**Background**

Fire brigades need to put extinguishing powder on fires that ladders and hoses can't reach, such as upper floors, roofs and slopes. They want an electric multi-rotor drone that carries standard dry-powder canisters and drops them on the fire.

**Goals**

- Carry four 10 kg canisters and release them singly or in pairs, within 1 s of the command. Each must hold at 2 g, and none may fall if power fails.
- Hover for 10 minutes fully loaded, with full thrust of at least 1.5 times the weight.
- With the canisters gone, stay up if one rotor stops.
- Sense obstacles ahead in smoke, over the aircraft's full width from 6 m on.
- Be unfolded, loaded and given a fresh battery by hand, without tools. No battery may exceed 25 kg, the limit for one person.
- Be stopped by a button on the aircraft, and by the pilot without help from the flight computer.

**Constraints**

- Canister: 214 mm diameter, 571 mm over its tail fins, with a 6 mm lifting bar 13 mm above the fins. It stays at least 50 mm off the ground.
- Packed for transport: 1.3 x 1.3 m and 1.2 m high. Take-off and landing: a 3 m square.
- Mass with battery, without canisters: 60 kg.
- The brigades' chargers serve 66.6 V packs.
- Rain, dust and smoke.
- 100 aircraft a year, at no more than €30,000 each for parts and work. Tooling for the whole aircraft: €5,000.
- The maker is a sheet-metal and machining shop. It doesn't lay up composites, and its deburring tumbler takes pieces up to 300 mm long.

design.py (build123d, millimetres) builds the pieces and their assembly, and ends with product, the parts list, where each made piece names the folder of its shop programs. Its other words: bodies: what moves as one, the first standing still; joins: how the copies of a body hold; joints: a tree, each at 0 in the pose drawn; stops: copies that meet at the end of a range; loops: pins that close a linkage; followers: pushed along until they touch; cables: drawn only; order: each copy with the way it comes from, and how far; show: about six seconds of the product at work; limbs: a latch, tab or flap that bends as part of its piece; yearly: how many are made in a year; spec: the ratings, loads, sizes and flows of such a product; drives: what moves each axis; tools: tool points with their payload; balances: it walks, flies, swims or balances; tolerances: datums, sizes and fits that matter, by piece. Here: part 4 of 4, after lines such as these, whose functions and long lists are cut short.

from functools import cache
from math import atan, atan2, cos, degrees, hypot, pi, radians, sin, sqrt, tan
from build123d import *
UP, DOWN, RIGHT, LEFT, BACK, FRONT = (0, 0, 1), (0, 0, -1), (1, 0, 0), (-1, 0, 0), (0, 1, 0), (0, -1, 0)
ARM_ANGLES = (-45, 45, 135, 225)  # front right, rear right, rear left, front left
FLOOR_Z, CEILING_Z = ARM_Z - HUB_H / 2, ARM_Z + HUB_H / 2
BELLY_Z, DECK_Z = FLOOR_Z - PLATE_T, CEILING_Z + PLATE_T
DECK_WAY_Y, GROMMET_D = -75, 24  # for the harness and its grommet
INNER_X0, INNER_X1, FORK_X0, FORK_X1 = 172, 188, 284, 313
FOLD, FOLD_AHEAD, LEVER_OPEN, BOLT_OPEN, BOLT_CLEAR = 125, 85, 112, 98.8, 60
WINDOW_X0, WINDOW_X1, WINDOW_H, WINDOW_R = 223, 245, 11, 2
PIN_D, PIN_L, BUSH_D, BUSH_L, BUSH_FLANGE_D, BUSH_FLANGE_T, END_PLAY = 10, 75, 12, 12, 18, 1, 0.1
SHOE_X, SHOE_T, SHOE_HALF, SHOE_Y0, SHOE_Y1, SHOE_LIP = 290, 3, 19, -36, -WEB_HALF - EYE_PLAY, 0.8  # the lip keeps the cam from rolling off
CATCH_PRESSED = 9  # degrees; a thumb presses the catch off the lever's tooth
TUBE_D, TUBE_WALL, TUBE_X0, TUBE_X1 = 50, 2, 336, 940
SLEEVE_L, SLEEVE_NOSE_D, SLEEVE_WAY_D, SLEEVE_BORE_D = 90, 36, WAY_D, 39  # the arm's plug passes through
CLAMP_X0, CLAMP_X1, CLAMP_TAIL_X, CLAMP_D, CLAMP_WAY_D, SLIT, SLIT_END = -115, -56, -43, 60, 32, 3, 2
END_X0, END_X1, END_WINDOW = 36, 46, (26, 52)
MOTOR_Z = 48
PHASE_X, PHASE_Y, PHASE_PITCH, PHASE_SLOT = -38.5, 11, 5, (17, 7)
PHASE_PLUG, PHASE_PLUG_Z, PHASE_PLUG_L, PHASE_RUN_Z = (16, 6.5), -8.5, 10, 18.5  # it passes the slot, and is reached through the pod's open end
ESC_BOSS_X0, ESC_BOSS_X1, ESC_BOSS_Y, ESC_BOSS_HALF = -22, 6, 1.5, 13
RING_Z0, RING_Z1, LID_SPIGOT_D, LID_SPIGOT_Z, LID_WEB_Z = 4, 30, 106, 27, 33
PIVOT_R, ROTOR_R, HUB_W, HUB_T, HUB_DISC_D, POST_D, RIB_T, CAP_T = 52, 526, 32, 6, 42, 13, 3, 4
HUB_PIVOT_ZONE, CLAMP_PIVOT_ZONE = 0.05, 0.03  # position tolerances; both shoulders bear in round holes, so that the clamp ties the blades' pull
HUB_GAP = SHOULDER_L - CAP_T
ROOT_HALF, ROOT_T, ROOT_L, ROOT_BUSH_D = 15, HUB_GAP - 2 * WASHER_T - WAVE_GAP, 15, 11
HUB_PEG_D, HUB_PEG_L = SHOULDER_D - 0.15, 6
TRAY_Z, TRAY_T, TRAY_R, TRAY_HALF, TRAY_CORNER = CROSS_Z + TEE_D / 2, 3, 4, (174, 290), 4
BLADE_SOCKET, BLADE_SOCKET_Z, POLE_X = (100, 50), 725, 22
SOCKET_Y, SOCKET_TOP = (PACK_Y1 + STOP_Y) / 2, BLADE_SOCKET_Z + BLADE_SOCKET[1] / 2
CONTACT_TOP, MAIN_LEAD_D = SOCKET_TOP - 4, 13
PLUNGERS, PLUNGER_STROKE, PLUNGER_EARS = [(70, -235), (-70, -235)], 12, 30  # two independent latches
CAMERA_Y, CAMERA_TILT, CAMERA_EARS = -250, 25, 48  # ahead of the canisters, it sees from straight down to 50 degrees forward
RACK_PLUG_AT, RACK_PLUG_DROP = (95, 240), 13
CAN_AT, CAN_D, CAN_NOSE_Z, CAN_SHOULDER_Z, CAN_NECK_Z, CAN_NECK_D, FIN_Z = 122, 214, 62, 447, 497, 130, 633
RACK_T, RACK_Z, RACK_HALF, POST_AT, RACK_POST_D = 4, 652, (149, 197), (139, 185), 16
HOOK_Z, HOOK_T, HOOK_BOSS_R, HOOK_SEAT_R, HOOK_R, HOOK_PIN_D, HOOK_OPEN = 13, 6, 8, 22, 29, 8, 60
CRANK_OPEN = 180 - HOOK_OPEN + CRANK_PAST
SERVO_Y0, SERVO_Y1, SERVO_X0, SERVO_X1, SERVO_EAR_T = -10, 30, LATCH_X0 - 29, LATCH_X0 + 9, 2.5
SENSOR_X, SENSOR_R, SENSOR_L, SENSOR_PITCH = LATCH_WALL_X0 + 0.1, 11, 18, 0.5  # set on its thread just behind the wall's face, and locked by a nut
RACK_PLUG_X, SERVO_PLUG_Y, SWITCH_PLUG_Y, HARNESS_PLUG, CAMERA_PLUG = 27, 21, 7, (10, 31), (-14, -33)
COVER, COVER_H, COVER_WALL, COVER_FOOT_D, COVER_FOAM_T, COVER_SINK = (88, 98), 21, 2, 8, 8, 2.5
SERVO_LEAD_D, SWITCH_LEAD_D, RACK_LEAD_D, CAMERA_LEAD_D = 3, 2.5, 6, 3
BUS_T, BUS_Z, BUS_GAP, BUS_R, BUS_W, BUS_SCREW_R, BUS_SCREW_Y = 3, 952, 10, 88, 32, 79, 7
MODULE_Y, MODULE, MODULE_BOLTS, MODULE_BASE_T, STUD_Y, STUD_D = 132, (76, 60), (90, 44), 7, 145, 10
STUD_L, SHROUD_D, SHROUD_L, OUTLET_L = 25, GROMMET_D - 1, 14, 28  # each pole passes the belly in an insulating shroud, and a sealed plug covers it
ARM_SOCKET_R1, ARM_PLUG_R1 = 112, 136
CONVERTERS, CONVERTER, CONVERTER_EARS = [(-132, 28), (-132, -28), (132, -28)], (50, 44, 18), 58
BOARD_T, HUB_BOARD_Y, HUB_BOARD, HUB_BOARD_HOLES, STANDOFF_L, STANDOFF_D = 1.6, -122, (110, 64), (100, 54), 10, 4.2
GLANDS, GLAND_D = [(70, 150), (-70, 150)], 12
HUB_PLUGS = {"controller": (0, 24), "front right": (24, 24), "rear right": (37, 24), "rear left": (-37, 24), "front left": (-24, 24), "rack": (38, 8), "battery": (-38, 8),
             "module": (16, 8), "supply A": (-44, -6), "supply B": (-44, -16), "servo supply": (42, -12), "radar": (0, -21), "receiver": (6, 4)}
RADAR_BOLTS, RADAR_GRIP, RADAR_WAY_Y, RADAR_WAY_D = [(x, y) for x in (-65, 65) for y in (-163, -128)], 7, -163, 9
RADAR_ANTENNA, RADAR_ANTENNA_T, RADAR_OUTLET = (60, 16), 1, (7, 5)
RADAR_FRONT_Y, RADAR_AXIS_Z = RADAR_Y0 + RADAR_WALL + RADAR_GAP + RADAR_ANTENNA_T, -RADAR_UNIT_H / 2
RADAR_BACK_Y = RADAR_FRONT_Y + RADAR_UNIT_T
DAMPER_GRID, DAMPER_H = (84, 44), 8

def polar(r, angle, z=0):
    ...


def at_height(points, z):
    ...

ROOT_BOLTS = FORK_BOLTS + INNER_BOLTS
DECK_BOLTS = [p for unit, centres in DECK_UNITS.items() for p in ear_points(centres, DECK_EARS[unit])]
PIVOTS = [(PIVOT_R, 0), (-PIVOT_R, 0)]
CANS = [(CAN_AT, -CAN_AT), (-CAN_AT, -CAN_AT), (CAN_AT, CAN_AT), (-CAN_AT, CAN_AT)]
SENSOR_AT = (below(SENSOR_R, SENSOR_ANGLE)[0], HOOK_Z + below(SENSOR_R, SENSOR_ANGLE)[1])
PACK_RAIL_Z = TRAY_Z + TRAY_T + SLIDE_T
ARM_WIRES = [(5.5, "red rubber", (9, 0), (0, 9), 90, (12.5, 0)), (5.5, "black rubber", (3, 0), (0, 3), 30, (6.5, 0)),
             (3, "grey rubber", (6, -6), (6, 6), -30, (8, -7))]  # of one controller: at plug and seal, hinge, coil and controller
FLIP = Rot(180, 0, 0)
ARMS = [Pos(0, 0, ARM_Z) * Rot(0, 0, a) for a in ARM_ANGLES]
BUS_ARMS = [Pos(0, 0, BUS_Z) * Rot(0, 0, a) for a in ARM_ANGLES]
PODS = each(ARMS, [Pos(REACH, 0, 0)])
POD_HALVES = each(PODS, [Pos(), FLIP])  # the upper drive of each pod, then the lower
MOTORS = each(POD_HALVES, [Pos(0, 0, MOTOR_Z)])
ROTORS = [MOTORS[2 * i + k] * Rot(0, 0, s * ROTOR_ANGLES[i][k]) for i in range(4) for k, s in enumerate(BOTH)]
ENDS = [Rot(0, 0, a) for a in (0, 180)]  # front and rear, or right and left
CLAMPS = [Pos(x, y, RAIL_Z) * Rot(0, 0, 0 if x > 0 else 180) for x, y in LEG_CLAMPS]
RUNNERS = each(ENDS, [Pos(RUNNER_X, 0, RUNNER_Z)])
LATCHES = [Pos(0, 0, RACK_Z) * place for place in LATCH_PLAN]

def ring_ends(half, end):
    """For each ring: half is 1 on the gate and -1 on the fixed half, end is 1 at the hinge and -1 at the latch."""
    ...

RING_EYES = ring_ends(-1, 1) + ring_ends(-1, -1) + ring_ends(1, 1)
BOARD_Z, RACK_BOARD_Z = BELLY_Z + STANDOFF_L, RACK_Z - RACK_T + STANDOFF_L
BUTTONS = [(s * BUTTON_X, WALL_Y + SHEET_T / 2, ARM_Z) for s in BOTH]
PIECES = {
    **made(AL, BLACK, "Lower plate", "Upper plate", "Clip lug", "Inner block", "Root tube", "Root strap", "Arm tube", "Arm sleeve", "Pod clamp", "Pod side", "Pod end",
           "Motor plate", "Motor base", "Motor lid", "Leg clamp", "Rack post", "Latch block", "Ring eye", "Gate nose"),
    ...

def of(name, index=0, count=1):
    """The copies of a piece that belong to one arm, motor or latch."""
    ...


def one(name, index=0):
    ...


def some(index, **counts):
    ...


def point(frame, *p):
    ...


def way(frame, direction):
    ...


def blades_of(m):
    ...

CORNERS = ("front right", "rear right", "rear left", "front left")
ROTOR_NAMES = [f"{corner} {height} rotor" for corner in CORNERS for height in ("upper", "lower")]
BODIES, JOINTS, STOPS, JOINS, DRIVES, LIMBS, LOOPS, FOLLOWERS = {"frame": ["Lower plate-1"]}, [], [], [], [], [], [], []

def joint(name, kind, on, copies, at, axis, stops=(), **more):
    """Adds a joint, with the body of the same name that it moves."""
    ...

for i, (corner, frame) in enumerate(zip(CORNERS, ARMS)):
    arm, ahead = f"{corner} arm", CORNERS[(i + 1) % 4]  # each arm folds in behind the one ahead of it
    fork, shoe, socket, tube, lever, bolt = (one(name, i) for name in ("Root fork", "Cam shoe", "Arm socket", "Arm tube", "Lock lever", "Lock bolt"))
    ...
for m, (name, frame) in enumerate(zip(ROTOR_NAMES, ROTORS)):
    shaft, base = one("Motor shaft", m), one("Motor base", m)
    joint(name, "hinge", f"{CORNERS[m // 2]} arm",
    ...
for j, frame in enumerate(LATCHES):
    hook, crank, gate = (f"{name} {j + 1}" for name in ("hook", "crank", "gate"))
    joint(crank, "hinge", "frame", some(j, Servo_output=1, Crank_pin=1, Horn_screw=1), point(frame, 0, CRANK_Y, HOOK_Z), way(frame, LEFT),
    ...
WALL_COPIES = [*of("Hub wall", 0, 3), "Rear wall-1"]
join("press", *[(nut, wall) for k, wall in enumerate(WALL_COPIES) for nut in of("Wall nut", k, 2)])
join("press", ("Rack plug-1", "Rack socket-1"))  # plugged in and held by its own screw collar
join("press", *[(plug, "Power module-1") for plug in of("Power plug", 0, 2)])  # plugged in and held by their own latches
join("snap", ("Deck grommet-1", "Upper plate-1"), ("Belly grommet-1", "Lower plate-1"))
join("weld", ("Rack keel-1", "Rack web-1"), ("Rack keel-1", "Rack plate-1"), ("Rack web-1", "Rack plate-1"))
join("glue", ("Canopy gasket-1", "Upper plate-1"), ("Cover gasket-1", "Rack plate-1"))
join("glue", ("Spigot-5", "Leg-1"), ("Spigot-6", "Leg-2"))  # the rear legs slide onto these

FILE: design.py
for k, (x, y) in enumerate(PLUNGERS):
    joint(f"battery pin {k + 1}", "slide", "frame", of("Plunger pin", k), [x, y, TRAY_Z], DOWN, range=[0, PLUNGER_STROKE], holds_by=some(k, Plunger_body=1, Plunger_pin=1))
joint("battery", "slide", "frame", ["Battery-1"], [0, 0, PACK_RAIL_Z], FRONT, [(0, "Battery-1", "Battery socket-1")],
      range=[0, 460], after={f"battery pin {k}": PLUNGER_STROKE for k in (1, 2)}, comes_out=True, holds_by=["Plunger pin-1", "Battery-1"])


# ---------------------------------------------------------------- Order of assembly
def put(copies, direction=None, travel=40, frame=Pos()):
    step = {"put": [copies] if isinstance(copies, str) else copies}
    return {**step, "from": way(frame, direction), "travel": travel} if direction else step


def group(name, *steps):
    return {"group": name, "steps": list(steps)}


def motor_steps(m):
    frame, outer, inner = MOTORS[m], of("Bearing outer ring", m, 2), of("Bearing inner ring", m, 2)
    return [group(f"bell {m + 1}", put(one("Motor lid", m)), put(one("Magnet ring", m), DOWN, 20, frame)),
            group(f"spindle {m + 1}", put(one("Motor shaft", m)), put([outer[1], inner[1]], DOWN, 35, frame), put(one("Bearing spacer", m), DOWN, 25, frame)),
            group(f"motor {m + 1}", put(one("Motor base", m)), put(one("Stator", m), UP, 30, frame),
                  put(f"@spindle {m + 1}", UP, 40, frame), put([outer[0], inner[0]], DOWN, 20, frame), put(one("Circlip", m), DOWN, 10, frame),
                  put(f"@bell {m + 1}", UP, 40, frame), put(one("Rotor hub", m), UP, 10, frame), put(of("Hub screw", m, 4), UP, 30, frame),
                  put(one("Motor plate", m), DOWN, 10, frame), put(of("Motor screw", m, 4), DOWN, 35, frame)),
            group(f"controller {m + 1}", put(one("Pod side", m)), put(some(m, Motor_controller=1, Controller_lamp=1), BACK, 30, POD_HALVES[m]),
                  put(of("Controller screw", m, 2), BACK, 35, POD_HALVES[m]))]


def arm_steps(i):
    frame, pair = ARMS[i], (2 * i, 2 * i + 1)
    screws = [of("Pod screw", m, 8) for m in pair]
    return [*motor_steps(pair[0]), *motor_steps(pair[1]),
            group(f"pod {i + 1}", put(one("Pod clamp", i)), put(f"@controller {pair[0] + 1}", BACK, 30, frame), put(screws[0][:2], BACK, 40, frame),
                  put(one("Pod end", i), RIGHT, 20, frame), put(screws[0][6:], BACK, 40, frame),
                  put(f"@motor {pair[0] + 1}", UP, 20, frame), put(f"@motor {pair[1] + 1}", DOWN, 20, frame), put(screws[0][2:6], BACK, 40, frame),
                  put(f"@controller {pair[1] + 1}", FRONT, 40, frame), put(screws[1], FRONT, 40, frame),
                  *[{"put": of("Phase plug", m), "path": [way(POD_HALVES[m], move) for move in ((15, 0, 0), (0, -7, 0), (50, 0, 0))]} for m in pair]),
            group(f"arm {i + 1}", put(one("Arm socket", i)), put(one("Hinge bush", 2 * i), UP, 40, frame), put(one("Hinge bush", 2 * i + 1), DOWN, 40, frame),
                  put(one("Arm sleeve", i), RIGHT, 60, frame), put(one("Arm tube", i), RIGHT, 100, frame),
                  put(one("Tube screw", 2 * i), UP, 30, frame), put(one("Tube screw", 2 * i + 1), DOWN, 30, frame), put(some(i, Detent_body=1, Detent_ball=1), DOWN, 20),
                  put(f"@pod {i + 1}", RIGHT, 60, frame), put(one("Clocking screw", i), DOWN, 20, frame), put(of("Pinch screw", i, 2), FRONT, 45, frame)),
            group(f"lock {i + 1}", put(one("Lock lever", i)), put(one("Lock barrel", i), UP, 35, frame), put(one("Lever bush", 2 * i), UP, 10), put(one("Lever bush", 2 * i + 1), DOWN, 10),
                  put(one("Disc spring stack", i), FRONT, 25, frame), put(one("Lock nut", i), FRONT, 25, frame), put(one("Lock bolt", i), RIGHT, 35, frame)),
            put(f"@arm {i + 1}", RIGHT, 60, frame), put(one("Hinge pin", i), UP, 80, frame),
            {"put": [f"@lock {i + 1}"], "path": [way(frame, move) for move in ((-SHOE_LIP - END_PLAY, 0, 0), (0, -80, 0))]},
            put(one("Bolt pin", i), UP, 55, frame), put(one("Harness seal", i), LEFT, 15, frame), put(one("Arm plug", i), RIGHT, 20, frame)]


def root_steps(i):
    frame = ARMS[i]
    return [group(f"root {i + 1}", put(one("Root fork", i)), put(one("Root tube", i), LEFT, 20, frame), put(one("Inner block", i), LEFT, 20, frame),
                  put(one("Root strap", i), BACK, 15, frame), put(of("Strap screw", i, 2), BACK, 20, frame),
                  put(one("Cam shoe", i), FRONT, 20, frame), put(one("Lever catch", i), FRONT, 30, frame), put(of("Catch screw", i, 2), FRONT, 30, frame)),
            put(f"@root {i + 1}", UP, 40), put(of("Lower root screw", i, len(ROOT_BOLTS)), DOWN, 25)]


def latch_steps(j):
    frame = LATCHES[j]
    return [group(f"release {j + 1}", put(one("Servo output", j)), put(one("Horn screw", j), LEFT, 20, frame), put(one("Crank pin", j), RIGHT, 15, frame),
                  put(one("Servo case", j), LEFT, 20, frame)),
            group(f"latch {j + 1}", put(one("Latch block", j)), put(one("Hook", j), DOWN, 30), put(one("Hook pin", j), RIGHT, 20, frame), put(one("Pin screw", j), UP, 10),
                  put(one("Hook switch", j), RIGHT, 20, frame), put(one("Switch nut", j), RIGHT, 15, frame),
                  put(f"@release {j + 1}", LEFT, 30, frame), put(of("Servo screw", j, 4), LEFT, 40, frame))]


def canister_steps(j):
    """It comes in over the runner and is lifted into the funnel; its servo runs the hook open first and shuts it after."""
    sx, sy = (v / CAN_AT for v in CANS[j])
    return [{"put": some(j, Canister=1, Canister_tail=1), "path": [[0, 0, -20], [sx * 45, sy * 45, 0], [sx * 400, 0, 0]]},
            group(f"gate {j + 1}", put(one("Ring gate", j)), put(one("Ring eye", 8 + j), DOWN, 20, RING_EYES[8 + j]), put(one("Gate nose", j), DOWN, 20, ring_ends(1, -1)[j]),
                  put(some(j, Gate_plunger=1, Gate_pin=1), UP, 15)),
            {"put": [f"@gate {j + 1}"], "path": [[0, 0, 8], [sx * 45, sy * 45, 0]]}, put(one("Gate screw", j), UP, 25), put(one("Gate nut", j), DOWN, 15)]


def blade_steps(m):
    frame, washers = ROTORS[m], of("Blade washer", m, 4)
    return [*[group(f"blade {2 * m + k + 1}", put(copy), put(one("Blade bush", 2 * m + k), UP, 15)) for k, copy in enumerate(blades_of(m))],
            put(washers[0::2], UP, 15, frame), put([f"@blade {2 * m + k}" for k in (1, 2)], UP, 25, frame), put(washers[1::2], UP, 15, frame), put(of("Wave washer", m, 2), UP, 15, frame),
            put(one("Blade clamp", m), UP, 15, frame), put(of("Blade screw", m, 2), UP, 25, frame)]


def frame_steps(k):
    out = ENDS[k]
    return [group(f"leg frame {k + 1}", put(one("Cross tube", k)), put(one("Frame tee", 2 * k), RIGHT, 120, out), put(one("Frame tee", 2 * k + 1), LEFT, 120, out),
                  put(one("Leg", 2 * k), RIGHT, 40), put(one("Leg", 2 * k + 1), LEFT, 40), put(of("Foot", k, 2), BACK, 80, out))]


def every(count, steps):
    return [step for k in range(count) for step in steps(k)]


ORDER = [
    put("Lower plate-1"), put(of("Standoff", 0, 4), DOWN, 15), put(of("Leg clamp", 0, 4), DOWN, 20), put(of("Leg clamp screw", 0, 16), UP, 20),
    *every(4, root_steps),
    put(of("Cable gland", 0, 2), UP, 20), put(of("Gland nut", 0, 2), DOWN, 15),
    put(["Power module-1", *of("Pole shroud", 0, 2)], UP, 80), put(of("Module screw", 0, 4), DOWN, 20), put(of("Power plug", 0, 2), DOWN, 25),
    put("Bus post-1", UP, 30), put("Bus screw-1", DOWN, 20),
    group("bus", put("Minus bus-1"), put(of("Arm power socket", 0, 4), UP, 20), put(of("Terminal screw", 0, 8)[1::2], DOWN, 20),
          put("Plus bus-1", UP, 20), put(of("Terminal screw", 0, 8)[0::2], UP, 20)),
    put("@bus", UP, 60), put(of("Bus screw", 0, 4)[1:], UP, 30),
    put([*of("Avionics converter", 0, 2), "Servo converter-1"], UP, 80), put(of("Converter screw", 0, 6), UP, 30),
    put("Hub board-1", UP, 80), put(of("Board screw", 0, 4), UP, 20),
    *every(4, arm_steps),
    *[group(f"wall {k + 1}", put(wall), put(of("Wall nut", k, 2), DOWN, 10)) for k, wall in enumerate(WALL_COPIES)],
    group("deck", put("Upper plate-1"), put([f"@wall {k + 1}" for k in range(4)], DOWN, 20), put(of("Wall screw", 0, 8), UP, 20),
          put(["Stop button-1", "Arming switch-1"], BACK, 30), put(of("Button nut", 0, 2), FRONT, 25)),
    put("Radar-1", DOWN, 20), put(of("Radar screw", 0, 2), UP, 20), put("Belly grommet-1", UP, 15), put("Radar housing-1", DOWN, 35), put(of("Housing screw", 0, 4), DOWN, 35),
    put("@deck", UP, 100), put(of("Upper root screw", 0, 4 * len(ROOT_BOLTS)), UP, 25), put(of("Clip lug", 0, 4), UP, 20), put(of("Lug screw", 0, 8), UP, 20),
    put("Deck grommet-1", UP, 15), put(of("Damper", 0, 4), UP, 15), put("Flight controller-1", UP, 20), put(of("Damper screw", 0, 4), UP, 25),
    put([*of("Satellite receiver", 0, 2), "Radio link-1", "Control receiver-1"], UP, 20), put(of("Deck screw", 0, len(DECK_BOLTS)), UP, 25),
    *every(2, frame_steps),
    group("cage", put("Tray-1"), put(of("Stringer", 0, 2), DOWN, 20), put(of("Battery rail", 0, 2), UP, 20), put(of("Rail screw", 0, 6), UP, 20),
          put(of("Rack post", 0, 4), DOWN, 30), put(of("Post screw", 0, 4), UP, 20), put("Camera-1", DOWN, 20), put(of("Camera screw", 0, 2), DOWN, 30),
          put(["Battery socket-1", *of("Socket contact", 0, 2)], UP, 60), put(of("Pack buffer", 0, 2), FRONT, 20), put(of("Socket screw", 0, 6), BACK, 20),
          put("Rack socket-1", UP, 20), put("Socket nut-1", DOWN, 15),
          *[put(some(k, Plunger_body=1, Plunger_pin=1), DOWN, 20) for k in (0, 1)], put(of("Plunger screw", 0, 4), DOWN, 35),
          put("Battery hood-1", UP, 200), put(of("Hood screw", 0, 4), RIGHT, 20), put(of("Hood screw", 1, 4), LEFT, 20)),
    put("@leg frame 1", FRONT, 200), put([*of("Spigot", 0, 2), *of("Spigot", 2, 2)], BACK, 70), put(of("Runner", 0, 2), BACK, 70), put(of("Spigot", 1, 2), BACK, 70),
    put("@cage", BACK, 60), put("@leg frame 2", BACK, 200), put(of("Stringer screw", 0, 4), DOWN, 25),
    *[put(of("Runner screw", k, 2), LEFT, 30, frame) for k, frame in enumerate(RUNNERS)],
    *[put(of("Leg pinch screw", k, 2), RIGHT, 25, frame) for k, frame in enumerate(CLAMPS)],
    *every(4, latch_steps),
    group("rack", put("Rack keel-1"), put("Rack web-1", UP, 270), put("Rack plate-1", UP, 20),
          *[put(one("Steady ring", j), (x / CAN_AT, y / CAN_AT, 0), 60) for j, (x, y) in enumerate(CANS)], put(of("Standoff", 1, 4), DOWN, 20),
          put([f"@latch {j + 1}" for j in range(4)], UP, 25), put(of("Latch screw", 0, 8), DOWN, 20), put("Rack board-1", UP, 20), put(of("Board screw", 1, 4), UP, 20),
          put("Cover gasket-1", UP, 25), put("Board cover-1", UP, 25), put(of("Cover screw", 0, 4), UP, 30),
          put(of("Bail guide", 0, 4), DOWN, 20), put(of("Guide screw", 0, 8), DOWN, 20), *[put(one("Ring eye", k), DOWN, 20, RING_EYES[k]) for k in range(8)]),
    put("@rack", DOWN, 40), put(of("Rack screw", 0, 4), DOWN, 25), {"put": ["Rack plug-1"], "path": [[0, 0, -30], [0, 150, 0]]},
    put("Canopy gasket-1", UP, 40), put("Canopy-1", UP, 40),
    *[step for i, frame in enumerate(ARMS) for step in (put(one("Canopy clip", i), RIGHT, 35, frame), put(of("Clip screw", i, 2), RIGHT, 15, frame))],
    *every(8, blade_steps),
    {**put("Battery-1", FRONT, 540), "aside": {pin: [0, 0, -PLUNGER_STROKE] for pin in of("Plunger pin", 0, 2)}},
    *every(4, canister_steps),
]


# ---------------------------------------------------------------- Cables
RED, DARK, GREY = "red rubber", "black rubber", "grey rubber"
CABLES = []


def cable(d, finish, *stations):
    CABLES.append({"d": d, "finish": finish, "through": list(stations)})


def station(body, frame, p, heading):
    return [body, point(frame, *p), way(frame, heading)]


def lead(d, finish, corners, body="frame", frame=Pos()):
    """A cable in straight runs, bent at each corner to a little over three diameters."""
    points = [Vector(*p) for p in corners]
    headings = [(b - a).normalized() for a, b in zip(points, points[1:])]
    stations = [(points[0], headings[0])]
    for corner, before, after in zip(points[1:], headings, headings[1:]):
        run = 3.3 * d * tan(radians(before.get_angle(after) / 2))
        stations += [(corner - before * run, before), (corner + after * run, after)]
    cable(d, finish, *[station(body, frame, tuple(p), tuple(heading)) for p, heading in [*stations, (points[-1], headings[-1])]])


def to_hub_board(plug, z):
    x, y = HUB_PLUGS[plug]
    return [(x, HUB_BOARD_Y + y, z), (x, HUB_BOARD_Y + y, BOARD_Z + BOARD_T)]


def over_to_hub_board(d, start, plug, z=CEILING_Z - 10):
    lead(d, DARK, [start, (*start[:2], z), *to_hub_board(plug, z)])


BELOW_HUB, STUD_Z, MODULE_TOP, LOW_RUN = 880, FLOOR_Z - STUD_L + 1, FLOOR_Z + 24, FLOOR_Z + 10
for s, colour in ((1, RED), (-1, DARK)):
    lead(MAIN_LEAD_D, colour, [(s * POLE_X, SOCKET_Y, CONTACT_TOP), (s * POLE_X, SOCKET_Y, STUD_Z), (s * POLE_X, STUD_Y + OUTLET_L, STUD_Z)])
for start, gland, plug, d in (((*RACK_PLUG_AT, TRAY_Z + TRAY_T + 14), GLANDS[0], "rack", 6.5), ((-40, SOCKET_Y, SOCKET_TOP), GLANDS[1], "battery", 5)):
    lead(d, DARK, [start, (*start[:2], BELOW_HUB), (*gland, BELOW_HUB), (*gland, CEILING_Z - 10), *to_hub_board(plug, CEILING_Z - 10)])
lead(4, DARK, [(-MODULE[0] / 2, 114, LOW_RUN), (-120, 114, LOW_RUN), (-120, CONVERTERS[0][1] + CONVERTER[1] / 2, LOW_RUN)])
for x, y in CONVERTERS[1:]:
    s = x / abs(x)
    lead(4, DARK, [(s * MODULE[0] / 2, 106, LOW_RUN), (s * 85, 106, LOW_RUN), (s * 85, y + 14, LOW_RUN), (x - s * CONVERTER[0] / 2, y + 14, LOW_RUN)])
for centre, plug in zip(CONVERTERS, ("supply A", "supply B", "servo supply")):
    over_to_hub_board(4, (*centre, FLOOR_Z + CONVERTER[2]), plug, CEILING_Z - 5)
over_to_hub_board(3, (30, 150, MODULE_TOP), "module", CEILING_Z - 4)
RADAR_LEAD_Z = FLOOR_Z + 30
lead(2.5, DARK, [*at_height([(0, RADAR_BACK_Y + RADAR_OUTLET[1]), (0, RADAR_WAY_Y)], BELLY_Z + RADAR_AXIS_Z), (0, RADAR_WAY_Y, RADAR_LEAD_Z), *to_hub_board("radar", RADAR_LEAD_Z)])
for x, y, z in BUTTONS:
    lead(3, DARK, [(x, y - 22, z), (x, 152, z), (x, 152, MODULE_TOP)])
lead(2.5, GREY, [(-5.5, y, z) for y, z in ((-111, DECK_Z + 9), (DECK_WAY_Y, DECK_Z + 9), (DECK_WAY_Y, CEILING_Z - 12), (140, CEILING_Z - 12), (140, MODULE_TOP))])  # remote stop
lead(2.5, DARK, [*[(6, y, z) for y, z in ((-111, DECK_Z + 9), (DECK_WAY_Y, DECK_Z + 9), (DECK_WAY_Y, CEILING_Z - 15))], *to_hub_board("receiver", FLOOR_Z + 30)])  # the control receiver's own 5 V

CONTROLLER_Z, CONTROLLER_Y = DECK_Z + DAMPER_H + 8, DAMPER_GRID[1] / 2 + 4.5
lead(6.5, DARK, [(0, -CONTROLLER_Y, CONTROLLER_Z), (0, DECK_WAY_Y, CONTROLLER_Z), (0, DECK_WAY_Y, CEILING_Z - 15), *to_hub_board("controller", FLOOR_Z + 30)])
for start, end, heading in (((36, 12), (93, 12), RIGHT), ((-36, 12), (-93, 12), LEFT), ((0, CONTROLLER_Y), (0, 82.5), BACK), ((16, -CONTROLLER_Y), (16, -111), FRONT)):
    cable(3, DARK, station("frame", Pos(), (*start, CONTROLLER_Z), heading), station("frame", Pos(), (*end, DECK_Z + 7), heading))

# Each arm's leads run in a braided sleeve from the seal to the pod.
COIL_X, COIL_R, COIL_PITCH, COIL_QUARTERS = 490, 16, 136, 11  # the loose coil in the tube holds 90 of slack; the fold takes 70


def coil(body, frame, start):
    stations = []
    for k in range(COIL_QUARTERS + 1):
        (y, z, _), (dy, dz, _) = polar(COIL_R, start + 90 * k), polar(2 * pi * COIL_R, start + 90 * k + 90)
        stations.append(station(body, frame, (COIL_X + k * COIL_PITCH / 4, y, z), tuple(Vector(COIL_PITCH, dy, dz).normalized())))
    return stations

for m, half in enumerate(POD_HALVES):
    corner, side = CORNERS[m // 2], FLIP if m % 2 else Pos()
    root, arm = ARMS[m // 2] * side, f"{corner} arm"
    for d, colour, plug, hinge, turn, controller in ARM_WIRES:
        cable(d, colour, station("frame", BUS_ARMS[m // 2] * side, (ARM_PLUG_R1, *plug), RIGHT),
              *[station("frame", root, (x, *plug), RIGHT) for x in (INNER_X0 - 3, INNER_X1)], station("frame", root, (WINDOW_X1, *hinge), RIGHT),
              station(arm, root, (TUBE_X0 + SLEEVE_L / 2, *hinge), RIGHT), *coil(arm, root, turn),
              *[station(arm, half, (x, *controller), RIGHT) for x in (CLAMP_X1, ESC_BOSS_X0)])
    for k in (-1, 0, 1):
        y = PHASE_Y + k * PHASE_PITCH
        lead(4, DARK, [(ESC_BOSS_X1 + PHASE_PLUG_L, y, PHASE_PLUG_Z), (END_X0 - 5, y, PHASE_PLUG_Z), (END_X0 - 5, y, PHASE_RUN_Z), (PHASE_X, y, PHASE_RUN_Z),
                       (PHASE_X, y, MOTOR_Z + RING_Z0)], arm, half)
    if m % 2:
        over_to_hub_board(3, polar(100, ARM_ANGLES[m // 2], BUS_Z + 13), corner, BUS_Z + (25 if "front" in corner else 30))


def to_rack_board(d, finish, start, plan):
    """A lead that lies on the cover's gasket."""
    lead(d, finish, [*start, *at_height(plan, RACK_Z + COVER_FOAM_T + d / 2)])


for (x, y), frame in zip(CANS, LATCHES):
    sx, sy = x / CAN_AT, y / CAN_AT
    servo, switch = point(frame, SERVO_X0 + 6, SERVO_Y1, HOOK_Z + 5), point(frame, SENSOR_X + SENSOR_L, *SENSOR_AT)
    turn = switch[1] + sx * 14
    to_rack_board(SERVO_LEAD_D, DARK, [servo, (sx * 58, *servo[1:])], [(sx * at, sy * SERVO_PLUG_Y) for at in (58, RACK_PLUG_X)])
    to_rack_board(SWITCH_LEAD_D, GREY, [switch, (switch[0], turn, switch[2])], [(sx * 68, turn), *[(sx * at, sy * SWITCH_PLUG_Y) for at in (68, RACK_PLUG_X)]])
to_rack_board(RACK_LEAD_D, DARK, [(RACK_PLUG_AT[0], y, TRAY_Z - RACK_PLUG_DROP) for y in (RACK_PLUG_AT[1] - 20, 180)], [(HARNESS_PLUG[0], 180), HARNESS_PLUG])
to_rack_board(CAMERA_LEAD_D, DARK, [], [(CAMERA_PLUG[0], CAMERA_Y + 18), CAMERA_PLUG])


def by_hand(part, angle, seconds):
    return {"move": {f"{corner} {part}": angle for corner in CORNERS}, "seconds": seconds}


def running(turns, seconds, hooks=(), canisters=()):
    move = {**{name: 360 * turns for name in ROTOR_NAMES}, **{f"crank {j}": CRANK_OPEN for j in hooks}, **{f"canister {j}": CAN_NOSE_Z for j in canisters}}
    return {"move": move, "seconds": seconds, "steady": True}


SHOW = [by_hand("catch", CATCH_PRESSED, 0.1), by_hand("lever", LEVER_OPEN, 0.2), by_hand("bolt", BOLT_CLEAR, 0.2), by_hand("arm", FOLD_AHEAD, 0.8), by_hand("arm", 0, 0.8), by_hand("bolt", 0, 0.2), by_hand("lever", 0, 0.2), by_hand("catch", 0, 0.1),
        running(2, 1.1), running(2.5, 0.35, hooks=(1, 4)), running(3, 0.35, canisters=(1, 4)), running(4, 0.7, hooks=(2, 3)), running(4.5, 0.35, canisters=(2, 3)), running(5.5, 0.7)]

product = {
    "name": "Coaxial eight-rotor firefighting drone",
    "yearly": 100,
    "pieces": PIECES,
    "bodies": BODIES,
    "joins": JOINS,
    "joints": JOINTS,
    "stops": STOPS,
    "limbs": LIMBS,
    "loops": LOOPS,
    "followers": FOLLOWERS,
    "drives": DRIVES,
    "tools": [{"on": one("Hook", j), "at": point(frame, 0, 0, HOOK_Z - HOOK_SEAT_R), "payload_kg": 10} for j, frame in enumerate(LATCHES)],
    "balances": True,
    "tolerances": {
        "Rotor hub": {"general": "ISO 2768-mK", "datums": [[PIVOT_R + HUB_W / 4, 0, HUB_T], [HUB_PEG_D / 2, 0, HUB_T + HUB_GAP + HUB_PEG_L / 2], [PIVOT_R - ROOT_HALF, HUB_W / 2, HUB_T / 2]],
                      "features": [{"at": [x, y, HUB_T / 2], "position": HUB_PIVOT_ZONE} for x, y in PIVOTS]},
        "Blade clamp": {"general": "ISO 2768-mK", "datums": [[PIVOT_R / 2, 0, 0], [0, 0, CAP_T / 2], [*PIVOTS[0], CAP_T / 2]],
                        "features": [{"at": [x, y, CAP_T / 2], "size": "H7", "position": CLAMP_PIVOT_ZONE} for x, y in PIVOTS]}},
    # Rails
    #   66.6 V, 290 A in hover, 640 A at full thrust, 800 A peak: battery, blade socket, two 50 mm2 cables, sealed plugs, power module (main switch, precharge, fuse), bus plates
    #   12 V, 5 A: two converters on the power module's fused outputs, ahead of its main switch; joined by diodes on the hub board
    #   8.4 V, 8 A: servo converter on a third fused output, through the hub board's fuse and release switch
    #   5 V, 0.2 A: regulator on the hub board
    #   5 V, 0.5 A: a second regulator there, for the control receiver alone
    # Loads and inputs
    #   8 rotor motors, 80 A at full thrust and 96 A peak: a 120 A controller each; three phase leads with a plug; no brake or encoder
    #     Through the arm from its plug: two 10 AWG wires, and a lead with the controller's own throttle pulse and, as its stand-by, CAN 1
    #   4 hook servos, 3 A peak, two at a time: 8.4 V and a pulse from the flight controller, by hub board, rack harness and rack board
    #   4 hook switches: fused 5 V, to the flight controller's inputs the same way; a broken lead reads as open. Camera: fused 12 V, likewise
    #   Flight controller: 12 V from the hub board; radar: fused 12 V and CAN 2; satellite receivers and radio link: from the flight controller's ports; control receiver: 5 V from its own regulator
    #   Battery data (CAN 2) and the power module's current sensor: to the hub board
    #   Stop button, and the pilot's guarded stop on a lead of its own from the control receiver: each opens the main switch and the servo converter's output,
    #     and by hard-wired gates on the hub board cuts the throttle pulses and CAN 1 to the motor controllers
    #   Arming switch: with its key out the main switch stays open, and the hooks can be run for loading
    "cables": CABLES,
    "order": ORDER,
    "show": SHOW,
    "spec": {"grams": 60000, "volts": 66.6, "watts": 19000, "run_hours": 0.17,
             "loads": [{"on": one("Pod clamp", i), "newtons": 480, "way": list(UP), "at": point(frame, 0, 0, 0)} for i, frame in enumerate(PODS)]
             + [{"on": one("Hook", j), "newtons": 200, "way": list(DOWN), "at": point(frame, 0, 0, HOOK_Z - HOOK_SEAT_R)} for j, frame in enumerate(LATCHES)]},
}
